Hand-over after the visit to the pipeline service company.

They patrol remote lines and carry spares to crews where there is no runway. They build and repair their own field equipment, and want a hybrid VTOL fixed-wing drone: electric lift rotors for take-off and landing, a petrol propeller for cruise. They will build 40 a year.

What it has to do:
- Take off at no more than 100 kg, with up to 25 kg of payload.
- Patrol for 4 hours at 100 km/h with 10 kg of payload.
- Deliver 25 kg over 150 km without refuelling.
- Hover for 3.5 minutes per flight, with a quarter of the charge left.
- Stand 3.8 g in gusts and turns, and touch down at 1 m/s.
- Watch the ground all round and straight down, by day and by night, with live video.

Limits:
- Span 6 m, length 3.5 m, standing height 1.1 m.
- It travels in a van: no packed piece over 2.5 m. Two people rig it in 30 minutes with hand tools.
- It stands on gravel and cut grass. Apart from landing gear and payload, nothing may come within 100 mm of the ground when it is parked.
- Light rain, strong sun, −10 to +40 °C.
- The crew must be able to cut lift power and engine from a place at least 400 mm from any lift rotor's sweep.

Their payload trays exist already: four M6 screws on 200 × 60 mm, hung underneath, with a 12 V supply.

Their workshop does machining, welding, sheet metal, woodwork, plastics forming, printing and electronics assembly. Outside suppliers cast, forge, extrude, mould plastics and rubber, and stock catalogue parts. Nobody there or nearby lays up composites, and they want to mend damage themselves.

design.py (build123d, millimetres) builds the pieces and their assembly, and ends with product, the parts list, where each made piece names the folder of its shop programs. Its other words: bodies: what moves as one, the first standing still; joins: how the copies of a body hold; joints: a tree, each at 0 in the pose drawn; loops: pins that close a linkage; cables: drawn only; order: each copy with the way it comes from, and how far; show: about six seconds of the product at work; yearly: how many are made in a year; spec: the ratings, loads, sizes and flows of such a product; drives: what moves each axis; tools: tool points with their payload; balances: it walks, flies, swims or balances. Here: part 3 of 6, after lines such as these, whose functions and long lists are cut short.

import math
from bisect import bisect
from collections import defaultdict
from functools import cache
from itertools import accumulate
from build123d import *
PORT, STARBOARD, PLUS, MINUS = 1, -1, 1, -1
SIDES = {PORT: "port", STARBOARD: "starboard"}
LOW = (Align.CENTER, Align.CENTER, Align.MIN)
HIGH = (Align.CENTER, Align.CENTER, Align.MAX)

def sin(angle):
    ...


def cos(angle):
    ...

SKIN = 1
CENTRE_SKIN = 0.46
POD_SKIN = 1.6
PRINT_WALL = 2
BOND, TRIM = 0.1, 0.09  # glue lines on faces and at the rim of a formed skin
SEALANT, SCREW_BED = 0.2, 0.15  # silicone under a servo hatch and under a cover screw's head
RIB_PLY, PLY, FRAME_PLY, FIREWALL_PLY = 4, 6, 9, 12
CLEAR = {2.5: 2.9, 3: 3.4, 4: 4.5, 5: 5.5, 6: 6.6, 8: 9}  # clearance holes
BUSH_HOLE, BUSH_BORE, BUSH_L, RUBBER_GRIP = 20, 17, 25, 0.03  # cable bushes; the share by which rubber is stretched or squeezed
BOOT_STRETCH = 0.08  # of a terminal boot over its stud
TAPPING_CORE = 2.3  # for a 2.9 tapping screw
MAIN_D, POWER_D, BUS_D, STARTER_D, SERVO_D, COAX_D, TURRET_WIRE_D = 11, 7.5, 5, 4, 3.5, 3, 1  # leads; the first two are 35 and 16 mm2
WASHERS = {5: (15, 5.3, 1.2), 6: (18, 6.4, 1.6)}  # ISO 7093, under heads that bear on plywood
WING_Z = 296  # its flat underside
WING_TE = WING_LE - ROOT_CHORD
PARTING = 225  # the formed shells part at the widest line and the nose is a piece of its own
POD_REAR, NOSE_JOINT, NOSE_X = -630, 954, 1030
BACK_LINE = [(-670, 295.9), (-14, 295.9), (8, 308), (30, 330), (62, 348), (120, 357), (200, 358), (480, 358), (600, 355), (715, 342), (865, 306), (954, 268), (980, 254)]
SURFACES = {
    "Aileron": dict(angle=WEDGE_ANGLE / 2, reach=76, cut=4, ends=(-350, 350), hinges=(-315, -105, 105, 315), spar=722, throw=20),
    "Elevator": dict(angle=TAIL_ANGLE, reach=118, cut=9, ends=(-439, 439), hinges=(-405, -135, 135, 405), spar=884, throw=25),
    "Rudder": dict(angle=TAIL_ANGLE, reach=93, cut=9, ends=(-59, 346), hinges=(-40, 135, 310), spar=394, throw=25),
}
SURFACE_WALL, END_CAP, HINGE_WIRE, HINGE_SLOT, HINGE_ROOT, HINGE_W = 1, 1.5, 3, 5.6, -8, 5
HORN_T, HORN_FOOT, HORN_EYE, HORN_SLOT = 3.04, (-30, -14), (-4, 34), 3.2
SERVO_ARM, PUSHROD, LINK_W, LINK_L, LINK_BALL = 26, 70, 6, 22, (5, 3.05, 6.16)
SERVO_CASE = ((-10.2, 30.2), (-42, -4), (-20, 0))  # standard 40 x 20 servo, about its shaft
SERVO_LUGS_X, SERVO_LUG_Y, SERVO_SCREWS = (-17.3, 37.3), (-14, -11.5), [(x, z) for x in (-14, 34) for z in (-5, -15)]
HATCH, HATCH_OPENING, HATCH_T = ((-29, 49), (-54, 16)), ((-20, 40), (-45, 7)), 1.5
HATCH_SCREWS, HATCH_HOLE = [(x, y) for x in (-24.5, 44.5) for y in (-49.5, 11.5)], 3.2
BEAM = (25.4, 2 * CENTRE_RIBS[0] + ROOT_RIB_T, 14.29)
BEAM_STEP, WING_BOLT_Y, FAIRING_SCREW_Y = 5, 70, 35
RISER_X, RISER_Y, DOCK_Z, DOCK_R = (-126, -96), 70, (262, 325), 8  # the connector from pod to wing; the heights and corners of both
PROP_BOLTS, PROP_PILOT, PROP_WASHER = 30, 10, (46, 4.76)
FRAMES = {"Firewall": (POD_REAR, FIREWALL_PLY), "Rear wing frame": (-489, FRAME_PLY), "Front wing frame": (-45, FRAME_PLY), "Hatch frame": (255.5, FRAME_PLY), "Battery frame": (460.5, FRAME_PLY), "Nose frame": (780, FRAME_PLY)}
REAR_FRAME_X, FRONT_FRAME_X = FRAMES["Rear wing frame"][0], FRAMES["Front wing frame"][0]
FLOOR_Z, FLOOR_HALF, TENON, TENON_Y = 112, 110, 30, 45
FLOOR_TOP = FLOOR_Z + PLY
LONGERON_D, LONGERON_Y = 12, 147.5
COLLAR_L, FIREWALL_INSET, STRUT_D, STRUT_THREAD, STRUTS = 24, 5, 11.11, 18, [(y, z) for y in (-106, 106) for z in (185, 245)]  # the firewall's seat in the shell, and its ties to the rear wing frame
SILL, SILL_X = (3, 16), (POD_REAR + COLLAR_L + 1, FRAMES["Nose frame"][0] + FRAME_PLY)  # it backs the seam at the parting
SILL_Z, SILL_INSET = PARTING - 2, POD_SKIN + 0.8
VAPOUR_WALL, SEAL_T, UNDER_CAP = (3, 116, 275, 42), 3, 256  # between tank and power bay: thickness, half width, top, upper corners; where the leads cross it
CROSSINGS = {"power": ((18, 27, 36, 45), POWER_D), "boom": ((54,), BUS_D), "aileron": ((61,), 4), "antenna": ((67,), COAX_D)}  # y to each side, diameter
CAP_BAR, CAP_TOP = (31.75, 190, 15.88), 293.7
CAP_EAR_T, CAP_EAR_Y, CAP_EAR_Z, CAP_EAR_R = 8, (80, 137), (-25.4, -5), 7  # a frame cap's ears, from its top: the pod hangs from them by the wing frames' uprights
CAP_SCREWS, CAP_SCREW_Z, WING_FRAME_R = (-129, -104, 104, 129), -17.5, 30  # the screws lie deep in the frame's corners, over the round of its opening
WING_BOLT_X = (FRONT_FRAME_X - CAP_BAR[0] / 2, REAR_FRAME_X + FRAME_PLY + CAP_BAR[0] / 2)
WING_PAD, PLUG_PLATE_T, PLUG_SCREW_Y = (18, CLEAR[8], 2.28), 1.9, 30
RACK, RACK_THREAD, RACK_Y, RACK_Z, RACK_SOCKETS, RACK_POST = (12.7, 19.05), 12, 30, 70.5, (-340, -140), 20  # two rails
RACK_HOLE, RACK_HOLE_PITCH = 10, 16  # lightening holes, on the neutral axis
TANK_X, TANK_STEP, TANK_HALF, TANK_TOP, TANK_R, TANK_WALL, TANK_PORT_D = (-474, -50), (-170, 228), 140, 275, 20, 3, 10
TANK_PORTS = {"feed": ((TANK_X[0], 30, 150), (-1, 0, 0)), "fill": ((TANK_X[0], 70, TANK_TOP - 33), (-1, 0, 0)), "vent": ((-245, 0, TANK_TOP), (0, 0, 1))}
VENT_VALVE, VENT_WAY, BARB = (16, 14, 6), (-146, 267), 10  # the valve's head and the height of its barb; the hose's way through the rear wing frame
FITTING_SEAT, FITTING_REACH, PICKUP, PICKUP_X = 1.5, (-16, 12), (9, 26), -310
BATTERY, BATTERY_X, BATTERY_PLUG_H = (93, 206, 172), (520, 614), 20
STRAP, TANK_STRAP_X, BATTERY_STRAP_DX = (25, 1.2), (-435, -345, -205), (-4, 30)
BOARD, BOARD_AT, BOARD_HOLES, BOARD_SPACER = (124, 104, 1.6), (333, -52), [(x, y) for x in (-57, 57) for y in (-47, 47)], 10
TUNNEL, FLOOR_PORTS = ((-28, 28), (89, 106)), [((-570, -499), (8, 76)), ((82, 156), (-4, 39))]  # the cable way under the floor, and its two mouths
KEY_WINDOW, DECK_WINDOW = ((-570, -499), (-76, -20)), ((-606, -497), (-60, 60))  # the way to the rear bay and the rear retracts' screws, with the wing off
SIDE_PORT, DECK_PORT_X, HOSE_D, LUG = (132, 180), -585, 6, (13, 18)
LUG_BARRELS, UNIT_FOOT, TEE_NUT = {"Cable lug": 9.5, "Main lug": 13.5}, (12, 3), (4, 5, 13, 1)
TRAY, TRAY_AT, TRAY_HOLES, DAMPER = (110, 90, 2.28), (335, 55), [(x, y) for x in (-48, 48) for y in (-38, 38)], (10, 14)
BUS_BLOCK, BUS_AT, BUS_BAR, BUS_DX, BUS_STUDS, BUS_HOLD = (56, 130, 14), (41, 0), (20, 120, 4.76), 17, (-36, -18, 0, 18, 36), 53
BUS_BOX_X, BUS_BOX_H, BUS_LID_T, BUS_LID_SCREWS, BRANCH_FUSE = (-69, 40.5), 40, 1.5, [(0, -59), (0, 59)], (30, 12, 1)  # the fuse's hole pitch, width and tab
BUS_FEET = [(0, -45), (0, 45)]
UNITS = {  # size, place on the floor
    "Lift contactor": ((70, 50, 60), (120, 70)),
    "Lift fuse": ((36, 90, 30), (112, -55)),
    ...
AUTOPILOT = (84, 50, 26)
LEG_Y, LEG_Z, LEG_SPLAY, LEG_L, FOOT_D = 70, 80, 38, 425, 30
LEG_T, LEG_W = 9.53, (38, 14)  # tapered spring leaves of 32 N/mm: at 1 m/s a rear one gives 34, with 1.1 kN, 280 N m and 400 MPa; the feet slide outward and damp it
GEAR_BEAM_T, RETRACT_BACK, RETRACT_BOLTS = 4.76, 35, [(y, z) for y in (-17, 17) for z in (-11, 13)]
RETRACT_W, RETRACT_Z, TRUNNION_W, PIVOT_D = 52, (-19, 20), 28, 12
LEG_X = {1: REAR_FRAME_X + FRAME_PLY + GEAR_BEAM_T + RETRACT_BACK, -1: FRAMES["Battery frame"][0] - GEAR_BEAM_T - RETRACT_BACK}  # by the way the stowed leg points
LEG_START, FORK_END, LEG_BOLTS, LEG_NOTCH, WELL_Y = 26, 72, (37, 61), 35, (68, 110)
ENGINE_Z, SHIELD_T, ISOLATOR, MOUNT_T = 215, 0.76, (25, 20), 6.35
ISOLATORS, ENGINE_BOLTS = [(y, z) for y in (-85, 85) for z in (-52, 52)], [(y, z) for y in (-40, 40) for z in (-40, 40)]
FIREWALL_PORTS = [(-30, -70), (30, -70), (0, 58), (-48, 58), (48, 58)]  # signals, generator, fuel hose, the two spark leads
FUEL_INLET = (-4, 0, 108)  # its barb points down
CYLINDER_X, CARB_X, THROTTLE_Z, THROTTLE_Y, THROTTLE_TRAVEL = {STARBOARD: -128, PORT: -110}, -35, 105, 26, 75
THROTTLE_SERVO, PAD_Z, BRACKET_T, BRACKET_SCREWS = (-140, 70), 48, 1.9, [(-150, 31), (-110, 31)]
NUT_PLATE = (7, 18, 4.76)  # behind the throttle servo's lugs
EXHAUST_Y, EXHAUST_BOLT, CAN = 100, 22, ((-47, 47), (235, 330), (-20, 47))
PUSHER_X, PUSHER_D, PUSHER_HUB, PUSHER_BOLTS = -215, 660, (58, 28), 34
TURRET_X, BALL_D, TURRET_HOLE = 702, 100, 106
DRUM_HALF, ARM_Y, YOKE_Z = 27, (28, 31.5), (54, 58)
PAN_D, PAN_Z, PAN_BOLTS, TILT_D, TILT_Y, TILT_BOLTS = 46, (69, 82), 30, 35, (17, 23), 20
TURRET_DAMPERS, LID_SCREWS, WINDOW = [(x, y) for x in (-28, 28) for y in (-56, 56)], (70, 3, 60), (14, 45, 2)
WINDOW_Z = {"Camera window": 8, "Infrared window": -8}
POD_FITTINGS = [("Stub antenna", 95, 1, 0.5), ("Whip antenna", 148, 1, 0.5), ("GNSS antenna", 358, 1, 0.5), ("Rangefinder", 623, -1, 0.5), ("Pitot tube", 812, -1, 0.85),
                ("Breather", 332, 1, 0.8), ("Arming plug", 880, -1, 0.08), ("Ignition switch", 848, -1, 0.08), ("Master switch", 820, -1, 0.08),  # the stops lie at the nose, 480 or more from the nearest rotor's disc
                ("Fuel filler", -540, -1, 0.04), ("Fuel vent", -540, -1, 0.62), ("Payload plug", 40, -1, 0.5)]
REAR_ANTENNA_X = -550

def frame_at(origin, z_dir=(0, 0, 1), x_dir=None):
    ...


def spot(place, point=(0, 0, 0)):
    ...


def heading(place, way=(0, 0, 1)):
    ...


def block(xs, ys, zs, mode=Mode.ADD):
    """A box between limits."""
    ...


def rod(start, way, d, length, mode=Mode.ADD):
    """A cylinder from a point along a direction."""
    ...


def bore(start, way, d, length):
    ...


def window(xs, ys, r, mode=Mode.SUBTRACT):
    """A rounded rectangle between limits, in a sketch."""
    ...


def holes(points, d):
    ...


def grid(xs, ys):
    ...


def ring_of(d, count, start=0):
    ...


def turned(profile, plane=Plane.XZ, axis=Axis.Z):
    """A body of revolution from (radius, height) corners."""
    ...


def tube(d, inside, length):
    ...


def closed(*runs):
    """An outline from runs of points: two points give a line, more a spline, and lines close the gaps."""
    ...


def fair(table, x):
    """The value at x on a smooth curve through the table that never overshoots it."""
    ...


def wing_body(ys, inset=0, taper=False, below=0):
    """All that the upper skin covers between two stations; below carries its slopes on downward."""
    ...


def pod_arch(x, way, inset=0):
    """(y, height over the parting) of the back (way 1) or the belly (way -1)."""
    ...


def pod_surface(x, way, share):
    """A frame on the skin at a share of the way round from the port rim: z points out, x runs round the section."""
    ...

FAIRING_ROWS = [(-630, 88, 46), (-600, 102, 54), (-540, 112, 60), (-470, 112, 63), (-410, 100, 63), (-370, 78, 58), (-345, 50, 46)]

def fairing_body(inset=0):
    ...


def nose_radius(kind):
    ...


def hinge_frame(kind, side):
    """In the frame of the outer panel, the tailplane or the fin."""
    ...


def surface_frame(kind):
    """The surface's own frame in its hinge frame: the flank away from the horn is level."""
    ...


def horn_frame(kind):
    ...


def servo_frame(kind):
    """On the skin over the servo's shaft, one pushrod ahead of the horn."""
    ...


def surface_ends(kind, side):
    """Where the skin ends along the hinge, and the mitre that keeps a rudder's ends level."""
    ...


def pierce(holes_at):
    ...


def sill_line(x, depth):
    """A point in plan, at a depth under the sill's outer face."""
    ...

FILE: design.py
def rear_antenna_place():
    high = lambda x: WING_Z + fair([(r[0], r[2]) for r in FAIRING_ROWS], x)
    return frame_at((REAR_ANTENNA_X, 0, high(REAR_ANTENNA_X)), (high(REAR_ANTENNA_X - 1) - high(REAR_ANTENNA_X), 0, 1))


def make_rear_fairing():
    foot = WING_Z + CENTRE_SKIN + BEAM[2]
    with BuildPart() as part:
        add(fairing_body())
        add(fairing_body(PRINT_WALL), mode=Mode.SUBTRACT)
        add(wing_body((-200, 200), -0.15, below=4).moved(Location((0, 0, WING_Z))), mode=Mode.SUBTRACT)
        block((WING_TE - 1.5, 0), (-200, 200), (0, WING_Z + 2.5), Mode.SUBTRACT)
        for s in SIDES:
            rod((WING_BOLT_X[1], s * FAIRING_SCREW_Y, foot), (0, 0, 1), 12, 46.5)
            bore((WING_BOLT_X[1], s * FAIRING_SCREW_Y, foot), (0, 0, 1), CLEAR[4], 10)
            bore((WING_BOLT_X[1], s * FAIRING_SCREW_Y, foot + 5), (0, 0, 1), 8, 60)
        pierce([(rear_antenna_place(), CLEAR[6])])
    return part.part


def leg_frame(way, side):
    """On the pivot: x along the stowed leg, which swings down to -z."""
    return frame_at((LEG_X[way], side * LEG_Y, LEG_Z), (0, -side * sin(LEG_SPLAY), cos(LEG_SPLAY)), (way, 0, 0))


def retract_bolts():
    return [(p.Y, p.Z) for side in SIDES for p in (spot(leg_frame(1, side), (0, y, z)) for y, z in RETRACT_BOLTS)]


def frame_outline(x, inset=POD_SKIN + BOND):
    """The inside of the shells at x, drawn flat as (y, z)."""
    back, belly = ([Vector(p.X, PARTING + p.Y) for p in pod_arch(x, way, inset)] for way in (1, -1))
    return Face(closed(back, belly[::-1]))


def rack_holes():
    with Locations(*grid((-RACK_Y, RACK_Y), [RACK_Z])):
        RectangleRounded(RACK[0] + 2 * BOND, RACK[1] + 2 * BOND, 0.3, mode=Mode.SUBTRACT)


def firewall_holes():
    holes([(y, ENGINE_Z + z) for y, z in ISOLATORS], CLEAR[6])
    holes([(y, ENGINE_Z + z) for y, z in FIREWALL_PORTS], BUSH_HOLE)
    holes(STRUTS, CLEAR[5])


def make_frame(name):
    x, thickness = FRAMES[name]
    narrow = x if x < 0 else x + thickness
    with BuildPart() as part:
        with BuildSketch():
            add(frame_outline(narrow, FIREWALL_INSET) if name == "Firewall" else frame_outline(narrow))
            if name in ("Firewall", "Nose frame"):
                for s in SIDES:
                    window((s * TENON_Y - TENON / 2 - BOND, s * TENON_Y + TENON / 2 + BOND), (FLOOR_Z - BOND, FLOOR_Z + 0.75 * thickness), 0.1)
                firewall_holes() if name == "Firewall" else window((-88, 88), (140, 282), 48)
            else:
                top = fair(BACK_LINE, narrow) - 32
                with BuildSketch(mode=Mode.SUBTRACT) as opening:
                    with Locations((0, (FLOOR_Z + top) / 2)):
                        Rectangle(2 * FLOOR_HALF + 4, top - FLOOR_Z)
                    fillet(opening.vertices().group_by(Axis.Y)[-1], 55 if x > 0 else WING_FRAME_R)
                    for s in SIDES:
                        window((s * TENON_Y - TENON / 2, s * TENON_Y + TENON / 2), (FLOOR_Z - 5, FLOOR_TOP), 0.5)
                    for y, z in STRUTS if name == "Rear wing frame" else ():
                        SlotCenterPoint((y + math.copysign(10, y), z), (y, z), 22, mode=Mode.SUBTRACT)
                holes([(s * LONGERON_Y, PARTING) for s in SIDES], LONGERON_D + 0.2)
                if x > 0:
                    holes([(s * SIDE_PORT[0], SIDE_PORT[1]) for s in SIDES], 24)
                window(*TUNNEL, 8)
            for s in SIDES if x > SILL_X[0] else ():
                window((s * sill_line(narrow, SILL[0] + BOND).Y, s * 200), (SILL_Z - SILL[1] / 2 - BOND, SILL_Z + SILL[1] / 2 + BOND), 0.1)
            if name == "Rear wing frame":
                holes([VENT_WAY], HOSE_D + 3)
                holes(STRUTS, CLEAR[5])
            if name.endswith("wing frame"):
                rack_holes()
                holes([(y, CAP_TOP + CAP_SCREW_Z) for y in CAP_SCREWS], CLEAR[5])
            if name in ("Rear wing frame", "Battery frame"):
                holes(retract_bolts(), CLEAR[5])
            for s in SIDES if name in ("Front wing frame", "Hatch frame") else ():
                SlotCenterPoint((s * (LEG_Y + 30 * sin(LEG_SPLAY)), LEG_Z - 30 * cos(LEG_SPLAY)), (s * LEG_Y, LEG_Z), LEG_NOTCH, mode=Mode.SUBTRACT)
        extrude(amount=thickness, dir=(0, 0, 1))
    return part.part


def make_firewall_collar():
    """Square inside for the firewall's edge, tapered outside like the shell."""
    def body(xs, inset):
        return Solid.make_loft([across_x(x) * frame_outline(x, inset).outer_wire() for x in (xs[0], sum(xs) / 2, xs[1])])

    with BuildPart() as part:
        add(body((POD_REAR, POD_REAR + COLLAR_L), POD_SKIN + SCREW_BED))
        add(body((POD_REAR + FIREWALL_PLY, POD_REAR + COLLAR_L + 1), POD_SKIN + SCREW_BED + PRINT_WALL), mode=Mode.SUBTRACT)
        extrude(across_x(POD_REAR - 1) * frame_outline(POD_REAR, FIREWALL_INSET - BOND), FIREWALL_PLY + 2, dir=(1, 0, 0), mode=Mode.SUBTRACT)
    return part.part


STRUT_L = REAR_FRAME_X - POD_REAR - FIREWALL_PLY


def make_firewall_strut():
    return make_spacer(STRUT_D, STRUT_L, 5, STRUT_THREAD)


def seal_window(grow, mode):
    half = CROSSINGS["antenna"][0][0] + grow
    window((-half, half), (UNDER_CAP - grow, UNDER_CAP + grow), 4, mode)


def make_vapour_wall():
    thickness, half, top, corner = VAPOUR_WALL
    with BuildPart() as part:
        with BuildSketch() as outline:
            with Locations((0, (FLOOR_TOP + top) / 2)):
                Rectangle(2 * half, top - FLOOR_TOP)
            fillet(outline.vertices().group_by(Axis.Y)[-1], corner)
            fillet(outline.vertices().group_by(Axis.Y)[0], 1)
            seal_window(4.5, Mode.SUBTRACT)
        extrude(amount=thickness)
    return part.part


def make_cable_seal():
    with BuildPart() as part:
        with BuildSketch():
            seal_window(7.7, Mode.ADD)
            for ys, d in CROSSINGS.values():
                holes([(s * y, UNDER_CAP) for y in ys for s in SIDES], d)
        extrude(amount=SEAL_T)
    return part.part


def make_heat_shield():
    with BuildPart() as part:
        with BuildSketch():
            add(frame_outline(POD_REAR, 3))
            firewall_holes()
        extrude(amount=SHIELD_T, dir=(0, 0, 1))
    return part.part


def unit_feet(size):
    return [(s * (size[0] - UNIT_FOOT[0]) / 2, s * (size[1] - UNIT_FOOT[0]) / 2) for s in (-1, 1)]


def floor_screws():
    """The screw holes of everything that stands on the floor."""
    sets = {name: (at, unit_feet(size)) for name, (size, at) in UNITS.items()}
    sets |= {"Bus block": (BUS_AT, BUS_FEET), "Board": (BOARD_AT, BOARD_HOLES), "Tray": (TRAY_AT, TRAY_HOLES), "Turret": ((TURRET_X, 0), TURRET_DAMPERS)}
    return {name: [(x + dx, y + dy) for dx, dy in feet] for name, ((x, y), feet) in sets.items()}


def make_floor():
    rear, front = POD_REAR + FIREWALL_PLY, FRAMES["Nose frame"][0]
    edge = [(rear, 72), (REAR_FRAME_X - 10, FLOOR_HALF), (665, FLOOR_HALF), (front, 82)]
    with BuildPart() as part:
        with BuildSketch():
            Polygon(*[(x, -y) for x, y in edge], *edge[::-1], align=None)
            for s in SIDES:
                ys = (s * TENON_Y - TENON / 2, s * TENON_Y + TENON / 2)
                window((POD_REAR, rear + 5), ys, 0.5, Mode.ADD)
                window((front - 5, front + FRAME_PLY), ys, 0.5, Mode.ADD)
                for x, thickness in list(FRAMES.values())[1:-1]:
                    window((x - BOND, x + thickness + BOND), (ys[0] - BOND, ys[1] + BOND), 0.1)
            for xs in ((-415, -365), (-320, -230), (-180, -80)):
                window(xs, (-70, 70), 20)
            for xs, ys in (*FLOOR_PORTS, KEY_WINDOW):
                window(xs, ys, 12)
            holes([(TURRET_X, 0)], PAN_D + 8)
            for name, points in floor_screws().items():
                holes(points, TEE_NUT[0] if name in UNITS else CLEAR[3])
        extrude(amount=PLY)
    return part.part


def make_gear_beam():
    with BuildPart() as part:
        with BuildSketch() as outline:
            Polygon((-68, 53), (68, 53), (105, 80), (85, FLOOR_Z - 0.5), (-85, FLOOR_Z - 0.5), (-105, 80), align=None)
            fillet(outline.vertices(), 8)
            window(*((a - 0.7, b + 0.7) for a, b in TUNNEL), 8.7)
            rack_holes()
            holes(retract_bolts(), CLEAR[5])
        extrude(amount=GEAR_BEAM_T)
    return part.part


def make_frame_cap():
    """Its origin is on top, between the wing bolts; it lies against its frame on the +x side."""
    face = CAP_BAR[0] / 2
    with BuildPart() as part:
        Box(*CAP_BAR, align=HIGH)
        for s in SIDES:
            block((face - CAP_EAR_T, face), [s * y for y in CAP_EAR_Y], CAP_EAR_Z)
            fillet(part.edges().filter_by(Axis.Z).sort_by_distance((face - CAP_EAR_T, s * CAP_BAR[1] / 2, CAP_EAR_Z[1]))[0], CAP_EAR_R)
            bore((0, s * WING_BOLT_Y, 0), (0, 0, -1), 8, 20)
            bore((0, s * PLUG_SCREW_Y, 0), (0, 0, -1), 4, 20)
        for y in CAP_SCREWS:
            bore((face, y, CAP_SCREW_Z), (-1, 0, 0), 5, CAP_EAR_T)
    return part.part


def make_wing_pad():
    """It stands through the deck, so that a wing bolt clamps metal on metal."""
    return tube(*WING_PAD)


def make_plug_plate():
    """Screwed under the front frame cap, it holds the root plug while the deck is off."""
    with BuildPart() as part:
        with BuildSketch():
            window((RISER_X[0] - 8, FRONT_FRAME_X - 6), (-RISER_Y - 8, RISER_Y + 8), 12, Mode.ADD)
            window(RISER_X, (-RISER_Y, RISER_Y), DOCK_R)
            holes([(WING_BOLT_X[0], s * PLUG_SCREW_Y) for s in SIDES], CLEAR[4])
        extrude(amount=PLUG_PLATE_T)
    return part.part


RACK_X = (REAR_FRAME_X, FRONT_FRAME_X + FRAME_PLY)


def rack_lightening():
    """Evenly spaced in each span between the frames and the sockets."""
    stops = (RACK_X[0] + FRAME_PLY, *RACK_SOCKETS, RACK_X[1] - FRAME_PLY)
    spans = [((a + b) / 2, int((b - a) / RACK_HOLE_PITCH) - 1) for a, b in zip(stops, stops[1:])]
    return [middle + (k - (count - 1) / 2) * RACK_HOLE_PITCH for middle, count in spans for k in range(count)]


def make_payload_rack():
    with BuildPart() as part:
        block(RACK_X, (-RACK[0] / 2, RACK[0] / 2), (-RACK[1] / 2, RACK[1] / 2))
        for x in RACK_SOCKETS:
            bore((x, 0, -RACK[1] / 2), (0, 0, 1), 6, RACK_THREAD)
            bore((x, 0, -RACK[1] / 2), (0, 0, 1), 5, RACK[1])
        for x in rack_lightening():
            bore((x, -RACK[0] / 2, 0), (0, 1, 0), RACK_HOLE, RACK[0])
    return part.part


def make_payload_socket():
    with BuildPart() as part:
        with BuildSketch():
            RegularPolygon(5, 6, major_radius=False)
        extrude(amount=RACK_POST)
        rod((0, 0, 0), (0, 0, -1), 6, 10)
        bore((0, 0, RACK_POST), (0, 0, -1), 6, 12)
    return part.part


def tank_body(inset=0):
    (x0, x1), (step_x, step_z) = TANK_X, TANK_STEP
    corners = [(x0, FLOOR_TOP), (x1, FLOOR_TOP), (x1, step_z), (step_x + 40, step_z), (step_x, TANK_TOP), (x0, TANK_TOP)]
    with BuildPart() as part:
        with BuildSketch(Plane.XZ) as profile:
            Polygon(*corners, align=None)
            fillet(profile.vertices(), TANK_R + 4)
            if inset:
                offset(amount=-inset)
        extrude(amount=TANK_HALF - inset, both=True)
        fillet(part.edges().group_by(Axis.Y)[0] + part.edges().group_by(Axis.Y)[-1], TANK_R - inset)
    return part.part

def make_fuel_tank():
    with BuildPart() as part:
        add(tank_body())
        add(tank_body(TANK_WALL), mode=Mode.SUBTRACT)
        pierce([(frame_at(*port), TANK_PORT_D) for port in TANK_PORTS.values()])
    return part.part


def make_cable_bush():
    r, inner, lip = BUSH_HOLE / 2 * (1 + RUBBER_GRIP), BUSH_BORE / 2, BUSH_HOLE / 2 + 1.8
    return turned([(inner, -BUSH_L), (r - 0.8, -BUSH_L), (r, 1 - BUSH_L), (r, 0), (lip, 0), (lip, 1.5), (inner, 1.5)])


def make_tank_grommet():
    """Drawn free: its wall of 1.85 is squeezed to 1.5 between the port and the fitting."""
    r = TANK_PORT_D / 2
    return turned([(3.3, -TANK_WALL - 3), (r - 0.3, -TANK_WALL - 3), (r + 0.6, -TANK_WALL - 0.3), (r + 0.15, -TANK_WALL), (r + 0.15, 0), (r + 2.5, 0), (r + 2.5, FITTING_SEAT), (3.3, FITTING_SEAT)])


def make_tank_fitting():
    """A barb for hose of 4 bore at each end."""
    inner, outer = FITTING_REACH
    return turned([(1.5, inner), (1.9, inner), (2.4, inner + 4), (2.1, inner + 4), (2.1, inner + 7), (3.5, inner + 8), (3.5, 0), (8, 0), (8, 3), (2.1, 3), (2.1, outer - 4), (2.4, outer - 4), (1.9, outer), (1.5, outer)])


def barb(start, way):
    """For hose of 4 bore and its clip."""
    with Locations(frame_at(start, way)):
        add(turned([(1.5, 0), (2.1, 0), (2.1, BARB - 4), (2.4, BARB - 4), (1.9, BARB), (1.5, BARB)]))


def make_vent_valve():
    d, high, outlet = VENT_VALVE
    with BuildPart() as part:
        add(turned([(1.5, -10), (2.8, -10), (3.5, -8), (3.5, 0), (d / 2, 0), (d / 2, high - 1), (d / 2 - 1, high), (0, high), (0, outlet + 3), (1.5, outlet + 3)]))
        barb((1 - d / 2, 0, outlet), (-1, 0, 0))
        bore((0, 0, outlet), (-1, 0, 0), 2.8, d / 2)
    return part.part


def make_fuel_pickup():
    d, length = PICKUP
    return turned([(1.5, 0), (1.9, 0), (2.4, 4), (2.1, 4), (2.1, 7), (d / 2, 7), (d / 2, length - 1), (d / 2 - 1, length), (1.5, length)])


def make_strap(half, top, r):
    """A closed hook-and-loop strap round a load and the floor under it, drawn flat as (y, z)."""
    knee = (half, FLOOR_TOP + r / 3) if half > FLOOR_HALF else (FLOOR_HALF, FLOOR_TOP)
    corners = [(FLOOR_HALF, FLOOR_Z), knee, (half, top)]
    with BuildPart() as part:
        with BuildSketch(mode=Mode.PRIVATE) as inside:
            Polygon(*corners, *((-y, z) for y, z in corners[::-1]), align=None)
            fillet([v for v in inside.vertices() if v.Y > FLOOR_TOP + 1], r)
        with BuildSketch():
            offset(inside.sketch, amount=STRAP[1])
            add(inside.sketch, mode=Mode.SUBTRACT)
        extrude(amount=STRAP[0])
    return part.part


def make_lift_battery():
    with BuildPart() as part:
        Box(*BATTERY, align=LOW)
        fillet(part.edges().filter_by(Axis.X), 5)
        block((-42, -18), (-30, 30), (BATTERY[2], BATTERY[2] + BATTERY_PLUG_H))
    return part.part


def make_unit(name, size):
    """A boxed unit: those on the floor have two feet that are screwed down from above, the autopilot two M3 holes underneath."""
    length, width, high = size
    with BuildPart() as part:
        with BuildSketch():
            RectangleRounded(length, width, 4)
        extrude(amount=10 if name == "Lift contactor" else high)
        if name == "Lift contactor":
            Cylinder(width / 2 - 1, high, align=LOW)
        if name in ("Lift contactor", "Lift fuse"):
            for y in (-width / 4, width / 4):
                rod((0, y, high), (0, 0, 1), 13, 5)
                rod((0, y, high), (0, 0, 1), 8, 12)
        elif name in ("Generator regulator", "Data link"):
            with Locations((0, 0, high)), GridLocations(1, 7, 1, 7):
                Box(length, 4, 6, align=HIGH, mode=Mode.SUBTRACT)
        else:
            block((length / 2 - 16, length / 2 - 6), (-width / 3, width / 3), (high, high + 5))
        for x, y in unit_feet(size):
            bore((x, y, 0), (0, 0, 1), CLEAR[3] if name in UNITS else 3, 8)
            if name in UNITS:
                with Locations((x, y, UNIT_FOOT[1])):
                    Box(UNIT_FOOT[0], UNIT_FOOT[0], 2 * high, align=LOW, mode=Mode.SUBTRACT)
    return part.part


def lug_spots():
    """(pole, y, x of the lug's screw, its height over the bar) about the bus block: each plus branch starts beyond its fuse."""
    return [(pole, y, -pole * (BUS_DX + BRANCH_FUSE[0] * fused), BRANCH_FUSE[2] * fused) for pole in (PLUS, MINUS) for y in BUS_STUDS for fused in [pole == PLUS and y != 0]]


def bus_outline(inset, mode=Mode.ADD):
    window((BUS_BOX_X[0] + inset, BUS_BOX_X[1] - inset), (inset - BUS_BLOCK[1] / 2, BUS_BLOCK[1] / 2 - inset), 5 - inset, mode)


def make_bus_block():
    """A walled box for both bars and the four branch fuses."""
    fuse_x, nut_z = -BUS_DX - BRANCH_FUSE[0], BUS_BLOCK[2] + BUS_BAR[2]
    with BuildPart() as part:
        with BuildSketch():
            bus_outline(0)
        extrude(amount=BUS_BOX_H)
        with BuildSketch(Plane.XY.offset(PRINT_WALL)):
            bus_outline(PRINT_WALL)
        extrude(amount=BUS_BOX_H, mode=Mode.SUBTRACT)
        Box(*BUS_BLOCK, align=LOW)
        Box(3, BUS_BLOCK[1], BUS_BOX_H, align=LOW)
        for x in (-BUS_DX, BUS_DX):
            block((x - 5.2, x + 5.2), (-44, 44), (PRINT_WALL, BUS_BLOCK[2]), Mode.SUBTRACT)  # keeps the lock nuts from turning
            for y in (-BUS_HOLD, BUS_HOLD):
                bore((x, y, BUS_BLOCK[2]), (0, 0, -1), TAPPING_CORE, 11)
        with BuildSketch(Plane.XY.offset(PRINT_WALL)):
            with Locations(*[(fuse_x, y) for y in BUS_STUDS if y]):
                Circle(8.5)
                RegularPolygon(5.2, 6, major_radius=False, rotation=90, mode=Mode.SUBTRACT)
        extrude(amount=nut_z - PRINT_WALL)
        for x, y in BUS_LID_SCREWS:
            rod((x, y, 0), (0, 0, 1), 9, BUS_BOX_H)
            bore((x, y, BUS_BOX_H), (0, 0, -1), TAPPING_CORE, 10)
        for x, y in BUS_FEET:
            bore((x, y, 0), (0, 0, 1), TAPPING_CORE, 10)
    return part.part


def make_bus_lid():
    """The leads pass through it, and it slides up on them."""
    with BuildPart() as part:
        with BuildSketch():
            bus_outline(0)
            holes(BUS_LID_SCREWS, HATCH_HOLE)
            holes(grid((-BUS_DX, BUS_DX), BUS_STUDS[:1]), STARTER_D + 1)
            for pole, y, x, _ in lug_spots():
                holes([(x - pole * LUG[0], y)], (POWER_D if y else MAIN_D) + 1)
        extrude(amount=BUS_LID_T)
    return part.part


def make_branch_fuse():
    pitch, width, tab = BRANCH_FUSE
    with BuildPart() as part:
        with BuildSketch():
            window((-pitch - width / 2, width / 2), (-width / 2, width / 2), 2, Mode.ADD)
            holes([(0, 0), (-pitch, 0)], 6.4)
        extrude(amount=tab)
        block((7 - pitch, -7), (-width / 2, width / 2), (0, 9))
    return part.part


def make_terminal_boot():
    grip = 6.5 * (1 - BOOT_STRETCH)
    return turned([(grip, 0), (9, 0), (9, 14), (7, 26), (MAIN_D / 2, 26), (MAIN_D / 2, 16), (grip, 14)])


def make_bus_bar():
    with BuildPart() as part:
        with BuildSketch():
            RectangleRounded(*BUS_BAR[:2], 3)
            holes([(0, y) for y in BUS_STUDS], CLEAR[6])
            holes([(0, -BUS_HOLD), (0, BUS_HOLD)], CLEAR[3])
        extrude(amount=BUS_BAR[2])
    return part.part


def make_cable_lug(barrel):
    with BuildPart() as part:
        with BuildSketch():
            with Locations((LUG[0] / 2, 0)):
                SlotCenterToCenter(LUG[0], barrel + 2.5)
            holes([(0, 0)], 6.4)
        extrude(amount=2)
        rod((LUG[0], 0, 0), (0, 0, 1), barrel, LUG[1])
    return part.part


def make_power_board():
    with BuildPart() as part:
        with BuildSketch():
            RectangleRounded(*BOARD[:2], 3)
            holes(BOARD_HOLES, 3.2)
        extrude(amount=BOARD[2])
    return part.part


def make_avionics_tray():
    with BuildPart() as part:
        with BuildSketch():
            RectangleRounded(*TRAY[:2], 7)
            holes(TRAY_HOLES + unit_feet(AUTOPILOT), CLEAR[3])
            window((-24, 24), (-30, 30), 8)
        extrude(amount=TRAY[2])
    return part.part


def make_spacer(d, length, thread, depth):
    """A damper, isolator or spacer, tapped at both ends."""
    with BuildPart() as part:
        Cylinder(d / 2, length, align=LOW)
        bore((0, 0, 0), (0, 0, 1), thread, depth)
        bore((0, 0, length), (0, 0, -1), thread, depth)
    return part.part


FITTING_SHAPES = {  # (radius, height) outside the skin, from the axis at the top
    "Stub antenna": [(0, 52), (12, 52), (13.5, 50), (14, 0)],
    "GNSS antenna": [(0, 54), (13.5, 54), (15, 52), (15.5, 0)],
    "Whip antenna": [(0, 186), (3, 186), (4.5, 182), (8, 14), (10, 12), (10, 0)],
    "Wing antenna": [(0, 34), (4, 34), (6, 31), (6, 22), (4.5, 18), (8, 4), (10, 0)],
    "Rangefinder": [(0, 7), (8, 7), (9, 6), (9, 0)],
    "Pitot tube": [(0, 14), (3, 14), (3, 2), (6, 1), (6, 0)],
    "Arming plug": [(0, 16), (8, 16), (9, 15), (9, 6), (11, 5), (11, 0)],
    "Ignition switch": [(0, 16), (1.8, 15), (1.3, 5), (3.5, 5), (3.5, 2), (6, 2), (6, 0)],
    "Fuel filler": [(0, 5), (7, 5), (8, 4), (8, 2), (10, 2), (10, 0)],
    "Fuel vent": [(0, 36), (2.5, 36), (3, 2), (6, 2), (6, 0)],
    "Payload plug": [(0, 12), (7, 12), (7, 2), (9, 2), (9, 0)],
    "Breather": [(0, 2.5), (4, 2.5), (7, 1), (7, BOND), (3, BOND)],  # bedded in sealant
}
FITTING_SHAPES["Master switch"] = FITTING_SHAPES["Ignition switch"]
STEM = 12


def stem_length(name):
    return STEM + BARB * name.startswith("Fuel")


def make_fitting(name):
    with BuildPart() as part:
        add(turned([*FITTING_SHAPES[name], (3, 0), (3, -STEM), (0, -STEM)]))
        if name == "Pitot tube":
            probe = heading(pod_surface(*next(row[1:] for row in POD_FITTINGS if row[0] == name)).inverse(), (1, 0, 0))
            rod(Vector(0, 0, 11) - probe * 4, probe, 6.4, 56)
            bore(Vector(0, 0, 11) + probe * 5, probe, 2, 56)
        if name.startswith("Fuel"):
            barb((0, 0, -STEM), (0, 0, -1))
            bore((0, 0, -STEM), (0, 0, 1), 3, 60)
    return part.part


# ---- Legs, about the pivot
def make_retract():
    slot = TRUNNION_W / 2 + 0.1
    with BuildPart() as part:
        block((-RETRACT_BACK, TRUNNION_W / 2), (-RETRACT_W / 2, RETRACT_W / 2), RETRACT_Z)
        fillet(part.edges().filter_by(Axis.X), 3)
        block((-slot, slot), (-slot, slot), (RETRACT_Z[0], slot), Mode.SUBTRACT)
        bore((0, -RETRACT_W / 2, 0), (0, 1, 0), PIVOT_D + 0.06, RETRACT_W)
        for y, z in RETRACT_BOLTS:
            bore((-RETRACT_BACK, y, z), (1, 0, 0), 5, 14)
    return part.part


def make_trunnion():
    half, slot = TRUNNION_W / 2, LEG_T / 2 + 0.02
    with BuildPart() as part:
        rod((0, -half, 0), (0, 1, 0), TRUNNION_W, TRUNNION_W)
        rod((0, -RETRACT_W / 2, 0), (0, 1, 0), PIVOT_D, RETRACT_W)
        block((0, LEG_START), (-half, half), (-half, half))
        block((0.1 - RETRACT_Z[0], FORK_END), (-half, half), (-LEG_W[0] / 2, LEG_W[0] / 2))
        block((LEG_START, FORK_END), (-slot, slot), (-LEG_W[0], LEG_W[0]), Mode.SUBTRACT)
        for x in LEG_BOLTS:
            bore((x, 0, 0), (0, 1, 0), CLEAR[5], half)
            bore((x, 0, 0), (0, -1, 0), 5, half)
    return part.part


FOOT_X = LEG_L - FOOT_D / 2


def leaf_outline(grow=0):
    edge = [(LEG_START, LEG_W[0] / 2 + grow), (FORK_END, LEG_W[0] / 2 + grow), (FOOT_X, LEG_W[1] / 2 + grow)]
    return [*((x, -y) for x, y in edge), *edge[::-1]]


def make_leg():
    with BuildPart() as part:
        with BuildSketch():
            Polygon(*leaf_outline(), align=None)
            holes(grid(LEG_BOLTS, [0]), CLEAR[5])
        extrude(amount=LEG_T)
    return part.part


def make_foot():
    """A nylon skid on the leaf's tip."""
    with BuildPart() as part:
        Sphere(FOOT_D / 2, rotation=(0, 90, 0))
        rod((0, 0, 0), (-1, 0, 0), FOOT_D - 4, 24)
        with BuildSketch():
            Polygon(*[(x - FOOT_X, y) for x, y in leaf_outline(BOND)], align=None)
        extrude(amount=LEG_T / 2 + BOND, both=True, mode=Mode.SUBTRACT)
    return part.part


# ---- Engine
def make_engine_mount():
    with BuildPart() as part:
        with BuildSketch():
            RectangleRounded(196, 130, 13)
            for s in SIDES:
                window((s * 62, s * 130), (-34, 34), 14)
                window((-26, 26), (s * 50, s * 90), 10)
            holes([(0, 0)], 64)
            holes(ISOLATORS + ENGINE_BOLTS, CLEAR[6])
        extrude(amount=MOUNT_T)
    return part.part


def make_crankcase():
    with BuildPart() as part:
        with BuildSketch(Plane.YZ):
            RectangleRounded(100, 100, 10)
        extrude(amount=-12)
        rod((0, 0, 0), (-1, 0, 0), 88, 170)
        block((-168, -70), (-44, 44), (-36, 36))
        block((-165, -95), (-20, 40), (20, PAD_Z))
        block((CARB_X - 24, CARB_X + 22), (-22, 22), (30, 85))
        bore((-170, 0, 0), (1, 0, 0), 25.06, 140)
        for y, z in ENGINE_BOLTS:
            bore((0, y, z), (-1, 0, 0), 6, 12)
        for x, y in BRACKET_SCREWS:
            bore((x, y, PAD_Z), (0, 0, -1), 4, 10)
    return part.part


def make_cylinder():
    """Along +y from the crankshaft."""
    with BuildPart() as part:
        rod((0, 44, 0), (0, 1, 0), 60, 112)
        for k in range(12):
            with BuildSketch(Plane.XZ.offset(-62 - 8 * k)):
                RectangleRounded(min(96, 76 + 6 * k), min(84, 70 + 5 * k), 16)
            extrude(amount=-2.5)
        block((-30, 30), (EXHAUST_Y - 18, EXHAUST_Y + 18), (-44, 0))
        rod((0, 150, 0), (0, 1, 0), 18, 22)
        bore((0, EXHAUST_Y, -44), (0, 0, 1), 21, 14)
        for x in (-EXHAUST_BOLT, EXHAUST_BOLT):
            bore((x, EXHAUST_Y, -44), (0, 0, 1), 5, 12)
    return part.part


def make_plug_cap():
    with BuildPart() as part:
        rod((0, 160, 0), (0, 1, 0), 24, 42)
        rod((0, 190, 0), (0, 0, 1), 14, 34)
        bore((0, 160, 0), (0, 1, 0), 18 * (1 - RUBBER_GRIP), 12)
    return part.part


def make_muffler():
    middle, low = sum(CAN[1]) / 2, -80
    with BuildPart() as part:
        block(*CAN)
        fillet(part.edges(), 14)
        with BuildLine(Plane.YZ) as path:
            FilletPolyline((EXHAUST_Y, -48), (EXHAUST_Y, low), (middle - 20, low), (middle - 20, CAN[2][0] + 4), radius=24)
        with BuildSketch(Plane((0, EXHAUST_Y, -48))):
            Circle(12)
        sweep(path=path.line)
        block((-30, 30), (EXHAUST_Y - 16, EXHAUST_Y + 16), (-49, -44))
        rod((0, middle + 22, CAN[2][0] + 4), (0, 0, -1), 20, 50)
        bore((0, middle + 22, CAN[2][0]), (0, 0, -1), 17, 50)
        for x in (-EXHAUST_BOLT, EXHAUST_BOLT):
            bore((x, EXHAUST_Y, -44), (0, 0, -1), CLEAR[5], 5)
    return part.part


def make_carburettor():
    with BuildPart() as part:
        block((CARB_X - 23, CARB_X + 23), (-20, 20), (85, 130))
        fillet(part.edges().filter_by(Axis.Z), 5)
        block((CARB_X - 19, CARB_X + 19), (-28, -20), (90, 126))
        block((CARB_X - 30, CARB_X + 30), (-22, 22), (126, 131))
        rod((CARB_X, 0, 130), (0, 0, 1), 40, 20)
        block((CARB_X, FUEL_INLET[0] + 4), (-4, 4), (FUEL_INLET[2], FUEL_INLET[2] + 8))
        barb(FUEL_INLET, (0, 0, -1))
        for x in (-8, 8):
            rod((CARB_X + x, -28, 100), (0, -1, 0), 6, 12)
        bore((CARB_X, 0, 85), (0, 0, 1), 24, 70)
        bore((CARB_X, 20, THROTTLE_Z), (0, -1, 0), 6.06, 40)
    return part.part


def make_air_filter():
    return turned([(20, 0), (31, 0), (32, 3), (26, 46), (23, 48), (0, 48), (0, 44), (20, 42)])


def make_starter_generator():
    with BuildPart() as part:
        rod((-170, 0, 0), (-1, 0, 0), 96, 22)
        chamfer(part.edges().sort_by(Axis.X)[0], 4)
        bore((-170, 0, 0), (-1, 0, 0), 27, 22)
    return part.part


def make_crankshaft():
    with BuildPart() as part:
        rod((-30.1, 0, 0), (-1, 0, 0), 25, 170)
        rod((-193, 0, 0), (-1, 0, 0), PUSHER_HUB[0], -193 - PUSHER_X)
        rod((PUSHER_X, 0, 0), (-1, 0, 0), PROP_PILOT - 0.05, PUSHER_HUB[1] + 4)
        for y, z in ring_of(PUSHER_BOLTS, 6):
            bore((PUSHER_X, y, z), (1, 0, 0), 5, 16)
    return part.part


BRACKET_Y = THROTTLE_Y + SERVO_LUG_Y[0]  # the face that the servo's lugs lie on
BRACKET_WINDOW = (41, 20.6)
BRACKET_X, BRACKET_TOP, BRACKET_TOE = (THROTTLE_SERVO[0] - 22, THROTTLE_SERVO[0] + 42), THROTTLE_SERVO[1] + 15, 39


def make_throttle_bracket():
    (x, z), t = THROTTLE_SERVO, BRACKET_T
    with BuildPart() as part:
        with BuildSketch(Plane.YZ.offset(BRACKET_X[0])) as section:
            Polygon((BRACKET_Y - t, PAD_Z), (BRACKET_TOE, PAD_Z), (BRACKET_TOE, PAD_Z + t), (BRACKET_Y, PAD_Z + t), (BRACKET_Y, BRACKET_TOP), (BRACKET_Y - t, BRACKET_TOP), align=None)
            for y, high, r in ((BRACKET_Y - t, PAD_Z, 2 * t), (BRACKET_Y, PAD_Z + t, t)):
                fillet([v for v in section.sketch_local.vertices() if abs(v.X - y) + abs(v.Y - high) < 0.01], r)
        extrude(amount=BRACKET_X[1] - BRACKET_X[0])
        with Locations((x + sum(SERVO_CASE[0]) / 2, BRACKET_Y, z)):
            Box(BRACKET_WINDOW[0], 3 * t, BRACKET_WINDOW[1], mode=Mode.SUBTRACT)
        for dx, dz in SERVO_SCREWS:
            bore((x + dx, 0, z + 10 + dz), (0, 1, 0), CLEAR[3], 20)
        for sx, sy in BRACKET_SCREWS:
            bore((sx, sy, PAD_Z), (0, 0, 1), CLEAR[4], t)
    return part.part


def make_nut_plate():
    with BuildPart() as part:
        with BuildSketch():
            RectangleRounded(*NUT_PLATE[:2], 2)
            holes([(0, z + 10) for _, z in SERVO_SCREWS[:2]], 3)
        extrude(amount=NUT_PLATE[2])
    return part.part


# ---- Turret
def yoke_body(inset=0):
    with BuildPart() as part:
        with BuildSketch(Plane.XZ):
            Circle(BALL_D / 2 - inset)
            Rectangle(BALL_D - 2 * inset, YOKE_Z[1] - 3 * inset, align=(Align.CENTER, Align.MIN))
            split(bisect_by=Plane.YZ)
        revolve(axis=Axis.Z)
    return part.part


def make_turret_yoke():
    with BuildPart() as part:
        add(yoke_body())
        for ys in ((-60, -ARM_Y[1]), (-ARM_Y[0], ARM_Y[0]), (ARM_Y[1], 60)):
            block((-60, 60), ys, (-60, YOKE_Z[0]), Mode.SUBTRACT)
        for (x, y), d in [((0, 0), 12), *((p, CLEAR[2.5]) for p in ring_of(PAN_BOLTS, 4, 45))]:
            bore((x, y, YOKE_Z[0]), (0, 0, 1), d, 5)
        for (x, z), d in [((0, 0), 8), *((p, CLEAR[2.5]) for p in ring_of(TILT_BOLTS, 3, 90))]:
            bore((x, ARM_Y[0], z), (0, 1, 0), d, 5)
        bore((0, -ARM_Y[0], 0), (0, -1, 0), 10, 5)
        bore((0, -40, YOKE_Z[0] - 5), (0, 1, 0), 7, 80)
    return part.part


def make_turret_cheek():
    with BuildPart() as part:
        add(yoke_body())
        add(yoke_body(PRINT_WALL), mode=Mode.SUBTRACT)
        split(bisect_by=Plane.XZ.offset(-ARM_Y[1]), keep=Keep.BOTTOM)
        split(bisect_by=Plane.XY.offset(YOKE_Z[0] - BOND), keep=Keep.BOTTOM)
    return part.part


LID_Y, LID_SEAT = 5 - DRUM_HALF, (16 + BOND, 5)


def make_camera_drum():
    r, well, side = BALL_D / 2 - 0.3, TILT_D / 2 + 1, DRUM_HALF - PRINT_WALL
    inner, on = r - PRINT_WALL, lambda radius, y: (math.sqrt(radius**2 - y**2), y)
    with BuildPart() as part:
        with BuildSketch(Plane((0, 0, 0), (-1, 0, 0), (0, 0, -1))):
            with BuildLine():
                ThreePointArc(on(r, LID_Y), (r, 0), on(r, DRUM_HALF))
                Polyline(on(r, DRUM_HALF), (well, DRUM_HALF), (well, TILT_Y[0]), (0, TILT_Y[0]), (0, TILT_Y[0] - PRINT_WALL), (well + PRINT_WALL, TILT_Y[0] - PRINT_WALL), (well + PRINT_WALL, side), on(inner, side))
                ThreePointArc(on(inner, side), (inner, 0), on(inner, LID_Y))
                Line(on(inner, LID_Y), on(r, LID_Y))
            make_face()
        revolve(axis=Axis.Y)
        rod((WINDOW[1] - 4, 0, 0), (1, 0, 0), 2 * WINDOW[0] + 6, 5.6)
        for z in (-15 - BOND - PRINT_WALL, 15 + BOND):
            block((-10, 10), (-12, TILT_Y[0] - 1), (z, z + PRINT_WALL))
        for x, z in ring_of(*LID_SCREWS):
            rod((x, LID_Y, z), (0, 1, 0), 7, DRUM_HALF - LID_Y - 1)
            bore((x, LID_Y, z), (0, 1, 0), 1.8, 8)
        for z in WINDOW_Z.values():
            bore((WINDOW[1], 0, z), (1, 0, 0), WINDOW[0] + 0.3, 10)
            bore((30, 0, z), (1, 0, 0), WINDOW[0] - 2.5, 30)
        for (x, z), d in [((0, 0), 8), *((p, CLEAR[2.5]) for p in ring_of(TILT_BOLTS, 3, 90))]:
            bore((x, TILT_Y[0], z), (0, -1, 0), d, PRINT_WALL)
    return part.part


def make_drum_lid():
    with BuildPart() as part:
        with BuildSketch(Plane.XY):
            Circle(BALL_D / 2 - 0.3)
            with Locations((0, (LID_Y - DRUM_HALF) / 2)):
                Rectangle(BALL_D, DRUM_HALF + LID_Y, align=(Align.MIN, Align.CENTER), mode=Mode.INTERSECT)
        revolve(axis=Axis.Y)
        rod((0, LID_Y, 0), (0, 1, 0), 22, 2)
        bore((0, -DRUM_HALF, 0), (0, 1, 0), *LID_SEAT)
        bore((0, -DRUM_HALF, 0), (0, 1, 0), 13, 10)
        for x, z in ring_of(*LID_SCREWS):
            bore((x, -DRUM_HALF, z), (0, 1, 0), 2.6, 5)
            bore((x, -DRUM_HALF, z), (0, 1, 0), 5.2, 3)
    return part.part


def axle_profile():
    """From the flange's outer face inward."""
    shoulder = 2 + ARM_Y[1] - DRUM_HALF
    return [(2, 0), (8, 0), (8, 2), (4.95, 2), (4.95, shoulder - 0.25), (4.7, shoulder), (3.985, shoulder), (3.985, shoulder + 4.7), (3.7, shoulder + 5), (2, shoulder + 5)]


def make_tilt_axle():
    return turned(axle_profile())


def make_gimbal_half(d, length, bolts, inner):
    """Stator or rotor of a hollow-shaft gimbal motor: mounting face at z = 0, the other half beyond length."""
    with BuildPart() as part:
        Cylinder(d / 2, length, align=LOW)
        if inner:
            Cylinder(5.5, length + 4, align=LOW)
        else:
            bore((0, 0, length), (0, 0, -1), 11.06, 4.2)
        bore((0, 0, 0), (0, 0, 1), 7, 30)
        for x, y in bolts:
            bore((x, y, 0), (0, 0, 1), 2.5, 4.5)
    return part.part


def make_camera():
    with BuildPart() as part:
        block((-22, 24), (-12, 12), (-15, 15))
        for z in WINDOW_Z.values():
            rod((24, 0, z), (1, 0, 0), WINDOW[0] - 3, WINDOW[1] - 25)
    return part.part


def make_turret_plate():
    with BuildPart() as part:
        with BuildSketch():
            RectangleRounded(70, 126, 7)
            holes(TURRET_DAMPERS, CLEAR[3])
            holes(ring_of(PAN_BOLTS, 4, 45), CLEAR[2.5])
            holes([(0, 0)], 14)
            holes([(0, -42), (0, 42)], 26)
        extrude(amount=TRAY[2])
    return part.part


# ---- Standard parts, by the sizes of their standards
HEADS = {"ISO4762": {2.5: (4.5, 2.5, 2), 3: (5.5, 3, 2.5), 4: (7, 4, 3), 5: (8.5, 5, 4), 6: (10, 6, 5), 8: (13, 8, 6)},
         "ISO7380": {3: (5.7, 1.65, 2), 4: (7.6, 2.2, 2.5), 5: (9.5, 2.75, 3), 6: (10.5, 3.3, 4)},
         "TAPPING": {2.2: (4.2, 1.83, 1.5), 2.9: (5.5, 2.41, 2)}}  # head diameter, height, key
NUTS = {"ISO4035 M6": (6, 10, 3.2, 3.2), "ISO10511 M3": (3, 5.5, 2.4, 4), "ISO7040 M5": (5, 8, 4.7, 6.2), "ISO7040 M6": (6, 10, 5.2, 7)}  # thread, flats, height of the hexagon and over all


def make_screw(code):
    standard, size = code.split()
    d, length = map(float, size.lstrip("M").split("x"))
    head, high, key = HEADS[standard][d]
    crown = [(head / 2, 0.9 * high), (0.45 * head, high)] if standard == "ISO4762" else [(head / 2, 0.15 * high), (0.45 * head, 0.4 * high), (0.22 * head, high)]
    point = [(0.1 * d, -length), (d / 2, 0.8 * d - length)] if standard == "TAPPING" else [(0.38 * d, -length), (d / 2, 0.12 * d - length)]
    with BuildPart() as part:
        add(turned([(0, -length), *point, (d / 2, 0), (head / 2, 0), *crown, (0, high)]))
        with BuildSketch(Plane.XY.offset(high)):
            RegularPolygon(key / 2, 6, major_radius=False)
        extrude(amount=-0.55 * high, mode=Mode.SUBTRACT)
    return part.part


def make_nut(code):
    d, flats, hexagon, high = NUTS[code]
    with BuildPart() as part:
        with BuildSketch():
            RegularPolygon(flats / 2, 6, major_radius=False)
            holes([(0, 0)], d)
        extrude(amount=hexagon)
        if high > hexagon:
            add(tube(flats - 0.5, d, high))
    return part.part


def make_insert(d, length):
    return turned([(d / 2, -length), (d / 2 + 0.5, -length), (d / 2 + 0.5, 0), (d / 2, 0)])


def make_knob(length):
    return turned([(0, -length), (2.5, -length), (2.5, 0), (5, 0), (5, 12), (9, 13), (10, 14), (10, 19), (9, 20), (0, 20)])


def make_lock_nut():
    with BuildPart() as part:
        add(turned([(7.5, -8.5), (10.5, -8.5), (10.5, -5.5), (12, -5.5), (12, -1.2), (10, 0), (7.5, 0)]))
        with Locations((0, 0, -3)), PolarLocations(12.5, 4):
            Box(3.6, 4, 8, mode=Mode.SUBTRACT)
    return part.part


def make_tee_nut():
    barrel, length, flange, thick = TEE_NUT
    return turned([(1.5, -thick), (flange / 2, -thick), (flange / 2, 0), (barrel / 2, 0), (barrel / 2, length), (1.5, length)])


def make_threaded_rod(length):
    return turned([(0, -length), (2, -length), (2, 0), (0, 0)])


# ---- Where each copy lies, what it is joined to, and the order of assembly
PLACES, BODIES, JOINS, JOINTS, LOOPS, DRIVES, HARDWARE = defaultdict(list), {"airframe": []}, [], [], [], [], {}
AFT, FORE, UP, DOWN = Vector(-1, 0, 0), Vector(1, 0, 0), Vector(0, 0, 1), Vector(0, 0, -1)


def listed(vector):
    return [round(v, 5) for v in vector]


def put(name, place, body=None):
    PLACES[name].append(place)
    copy = f"{name}-{len(PLACES[name])}"
    if body:
        BODIES.setdefault(body, []).append(copy)
    return copy


def join(kind, copy, *others):
    JOINS.extend([copy, other, kind] for other in others)


def step(copies, way=None, travel=0):
    copies = [copies] if isinstance(copies, str) else list(copies)
    return [{"put": copies, "from": listed(way), "travel": round(travel, 1)} if way is not None else {"put": copies}]


def along_path(copy, *moves):
    return [{"put": [copy], "path": [listed(move) for move in moves]}]


def group(name, steps, way=None, travel=0):
    return [{"group": name, "steps": steps}, *step("@" + name, way, travel)]


def screws(code, places, body=None):
    """Screws whose heads bear at these places, each driven along its own axis. Those without a lock nut that go into metal take thread locker."""
    standard, size = code.split()
    name = {"ISO4762": "Cap screw ", "ISO7380": "Button screw ", "TAPPING": "Tapping screw "}[standard] + size
    HARDWARE[name] = code
    ways = defaultdict(list)
    for place in places:
        ways[tuple(listed(heading(place)))].append(put(name, place, body))
    return [s for way, copies in ways.items() for s in step(copies, way, float(size.split("x")[1]) + 1)]


def washered(code, places):
    """Screws on large washers that lie at these places."""
    d = int(code.split("M")[1][0])
    washers = [put(f"Large washer M{d}", place) for place in places]
    return step(washers, heading(places[0]), 5) + screws(code, [place * Pos(0, 0, WASHERS[d][2]) for place in places])


def lock_nuts(d, places, body=None):
    return step([put(f"Lock nut M{d}", place, body) for place in places], heading(places[0]), 2 * d + 2)


def facing(place, way, points):
    return [place * frame_at(p, way) for p in points]


def hinge(name, moves, place, on="airframe", axis=(0, 1, 0), **more):
    JOINTS.append({"name": name, "type": "hinge", "on": on, "moves": moves, "at": listed(spot(place)), "axis": listed(heading(place, axis)), **more})


def drive(joint, by, rated, peak, speed, **more):
    DRIVES.append({"joint": joint, "by": by, "rated": rated, "peak": peak, "speed": speed, **more})


def rib_at(y, thickness=PLY):
    return frame_at((0, y + thickness / 2, 0), (0, -1, 0), (1, 0, 0))


def across_x(x, y=0, z=0):
    return frame_at((x, y, z), (1, 0, 0), (0, 1, 0))


def along_y(x, y, z, side=PORT):
    return frame_at((x, side * y, z), (0, side, 0), (1, 0, 0))


def bulkhead(name, place, wall):
    """A fitting whose stem goes through a skin, with a nut inside."""
    fitting, nut = put(name, place * Pos(0, 0, TRIM)), put("Thin nut M6", place * Pos(0, 0, -wall - 0.2) * Rot(180, 0, 0))
    return step(fitting, heading(place), stem_length(name) + 1) + step(nut, -heading(place), stem_length(name))


def screw_block(place, wall, carrier, name="Screw block", outward=1):
    """A block with an insert, bonded under a cover's screw."""
    place = place * Pos(0, 0, -wall - 0.15)
    copy, insert = put(name, place), put("Insert M4", place)
    join("glue", copy, carrier)
    join("press", insert, copy)
    return step(copy, heading(place) * outward, 30) + step(insert, heading(place), 8)


def cover_screws(places):
    return screws("ISO7380 M4x8", [place * Pos(0, 0, SCREW_BED) for place in places])


def pushrod(name, lever_body, driven_body, lever_eye, driven_eye, axis, rod_name, rod_length):
    """Two ball links on a threaded rod, screwed to the +axis side of two levers; bought levers are tapped, a horn takes a lock nut."""
    body, aside = f"{name} pushrod", axis * (HORN_T + LINK_BALL[2]) / 2
    way = (driven_eye - lever_eye).normalized()
    links = [put("Ball link", frame_at(eye + aside, (way * s).cross(axis), way * s), body) for eye, s in ((lever_eye, 1), (driven_eye, -1))]
    bar = put(rod_name, frame_at((lever_eye + driven_eye) / 2 + aside + way * rod_length / 2, way), body)
    join("glue", bar, *links)  # thread locker
    hinge(body, body, frame_at(lever_eye, axis), lever_body, (0, 0, 1))
    LOOPS.append({"between": [body, driven_body], "at": listed(driven_eye), "axis": listed(axis)})
    ends = ((lever_eye, lever_body), (driven_eye, driven_body))
    balls = [put("Link ball", frame_at(eye + axis * HORN_T / 2, axis), owner) for eye, owner in ends]
    steps = group(body, step(bar) + step([links[0], balls[0]], -way, 12) + step([links[1], balls[1]], way, 12), axis, 12)
    for eye, owner in ends:
        horn = owner == driven_body and rod_name == "Pushrod"
        steps += screws("ISO4762 M3x16" if horn else "ISO4762 M3x10", [frame_at(eye + axis * (HORN_T / 2 + LINK_BALL[2]), axis)], owner)
        steps += lock_nuts(3, [frame_at(eye - axis * HORN_T / 2, -axis)], owner) if horn else []
    return steps


def servo(name, place, lean=0):
    """Case and output in the frame of a servo hatch."""
    shaft = place * Pos(0, 0, -10)
    unit = [put("Servo", place), put("Servo arm", shaft * Rot(0, lean, 0), f"{name} servo")]
    hinge(f"{name} servo", f"{name} servo", shaft)
    return unit, spot(shaft * Rot(0, lean, 0), (0, 0, SERVO_ARM))


def lug_screws(place, code="TAPPING 2.9x9.5"):
    return screws(code, facing(place, (0, 1, 0), [(x, SERVO_LUG_Y[1], z) for x, z in SERVO_SCREWS]))


SERVO_RATING = (2.5, 5.4, 400)  # N m rated and peak, degrees a second
SERVO_LEAD, SERVO_PLUGS = (SERVO_CASE[0][1], -36, -12), {}


def control(kind, side, parent, skin):
    """A control surface with its hinges, servo and pushrod: its rear spar, and the steps for the spar, the servo frame and the rest."""
    name, at = f"{SIDES[side]} {kind.lower()}", parent * hinge_frame(kind, side)
    own, hatch_at, span = at * surface_frame(kind), at * servo_frame(kind) * Pos(0, 0, SEALANT), heading(at, (0, 1, 0))
    (y0, y1), stations, mitre = surface_ends(kind, side)
    spar = put(f"{kind} spar", at * Pos(0, sum(stations) / len(stations), 0))
    surface = put(f"{SIDES[side].title()} rudder" if kind == "Rudder" else kind, own, name)
    knuckles = [put("Hinge", at * Pos(0, y, 0)) for y in stations]
    wire = put(f"{kind} hinge wire", at * along_y(0, y0 + 0.5, 0), name)
    out = Vector(-sin(mitre), -cos(mitre), 0)
    caps = [put(f"{kind} end cap", own * frame_at(Vector(0, y, 0) - out * END_CAP * k, out, (cos(mitre), -sin(mitre), 0)), name) for k, y in enumerate((y0, y1))]
    horn = put("Horn", at * horn_frame(kind), name)
    ribs = {y: put(f"{kind} rib", own * Pos(0, y, 0), name) for y in sorted([0, *stations])}
    join("glue", surface, *caps, *ribs.values())
    join("glue", wire, *ribs.values())
    join("glue", horn, ribs[0])
    join("glue", spar, *knuckles)
    hinge(name, name, at, range=[-SURFACES[kind]["throw"], SURFACES[kind]["throw"]])
    aside = step(surface) + [s for y, rib in ribs.items() for s in step(rib, span, y1 - y + 30)]
    aside += step(knuckles, heading(at, FORE), 25) + step(wire, span, y1 - y0 + 10) + step(caps[0], -span, 10) + step(caps[1], span, 10) + step(horn, heading(own), 30)
    fit = [{"group": name, "steps": aside}, *along_path("@" + name, heading(at, AFT) * 14, Vector(*tuple(heading(at, AFT))[:2]) * 60)]

    frame, hatch = put("Servo frame", hatch_at * Pos(0, 0, -SKIN - SEALANT - 0.02)), put("Servo hatch", hatch_at)
    join("glue", frame, skin)
    unit, eye = servo(name, hatch_at)
    lever = math.hypot(HORN_EYE[0], HORN_EYE[1] + SURFACE_WALL - nose_radius(kind)) / SERVO_ARM
    drive(name, unit, *(round(torque * lever, 1) for torque in SERVO_RATING[:2]), round(SERVO_RATING[2] / lever))
    SERVO_PLUGS[name] = hatch_at * Pos(*SERVO_LEAD)
    fit += group(f"{name} servo", step(hatch) + step(unit, -heading(hatch_at), 45) + lug_screws(hatch_at), heading(hatch_at), 30)
    fit += screws("TAPPING 2.2x9.5", [hatch_at * Pos(x, y, HATCH_T) for x, y in HATCH_SCREWS])
    fit += pushrod(name, f"{name} servo", name, eye, spot(at * horn_frame(kind), (*HORN_EYE, HORN_T / 2)), span, "Pushrod", SURFACE_ROD)
    return spar, step(spar, AFT, 30), step(frame, -heading(hatch_at), 10), fit


SURFACE_ROD, THROTTLE_ROD = 45, 85
WING = Pos(0, 0, WING_Z)


def strip_on(side, spruce):
    """A port strip's frame, or that of the same strip turned end for end on the starboard side."""
    _, length, place = spruce
    image = lambda v: Vector(v.X, -v.Y, v.Z)
    return place if side == PORT else frame_at(image(spot(place, (0, 0, length))), -image(heading(place)), image(heading(place, FORE)))
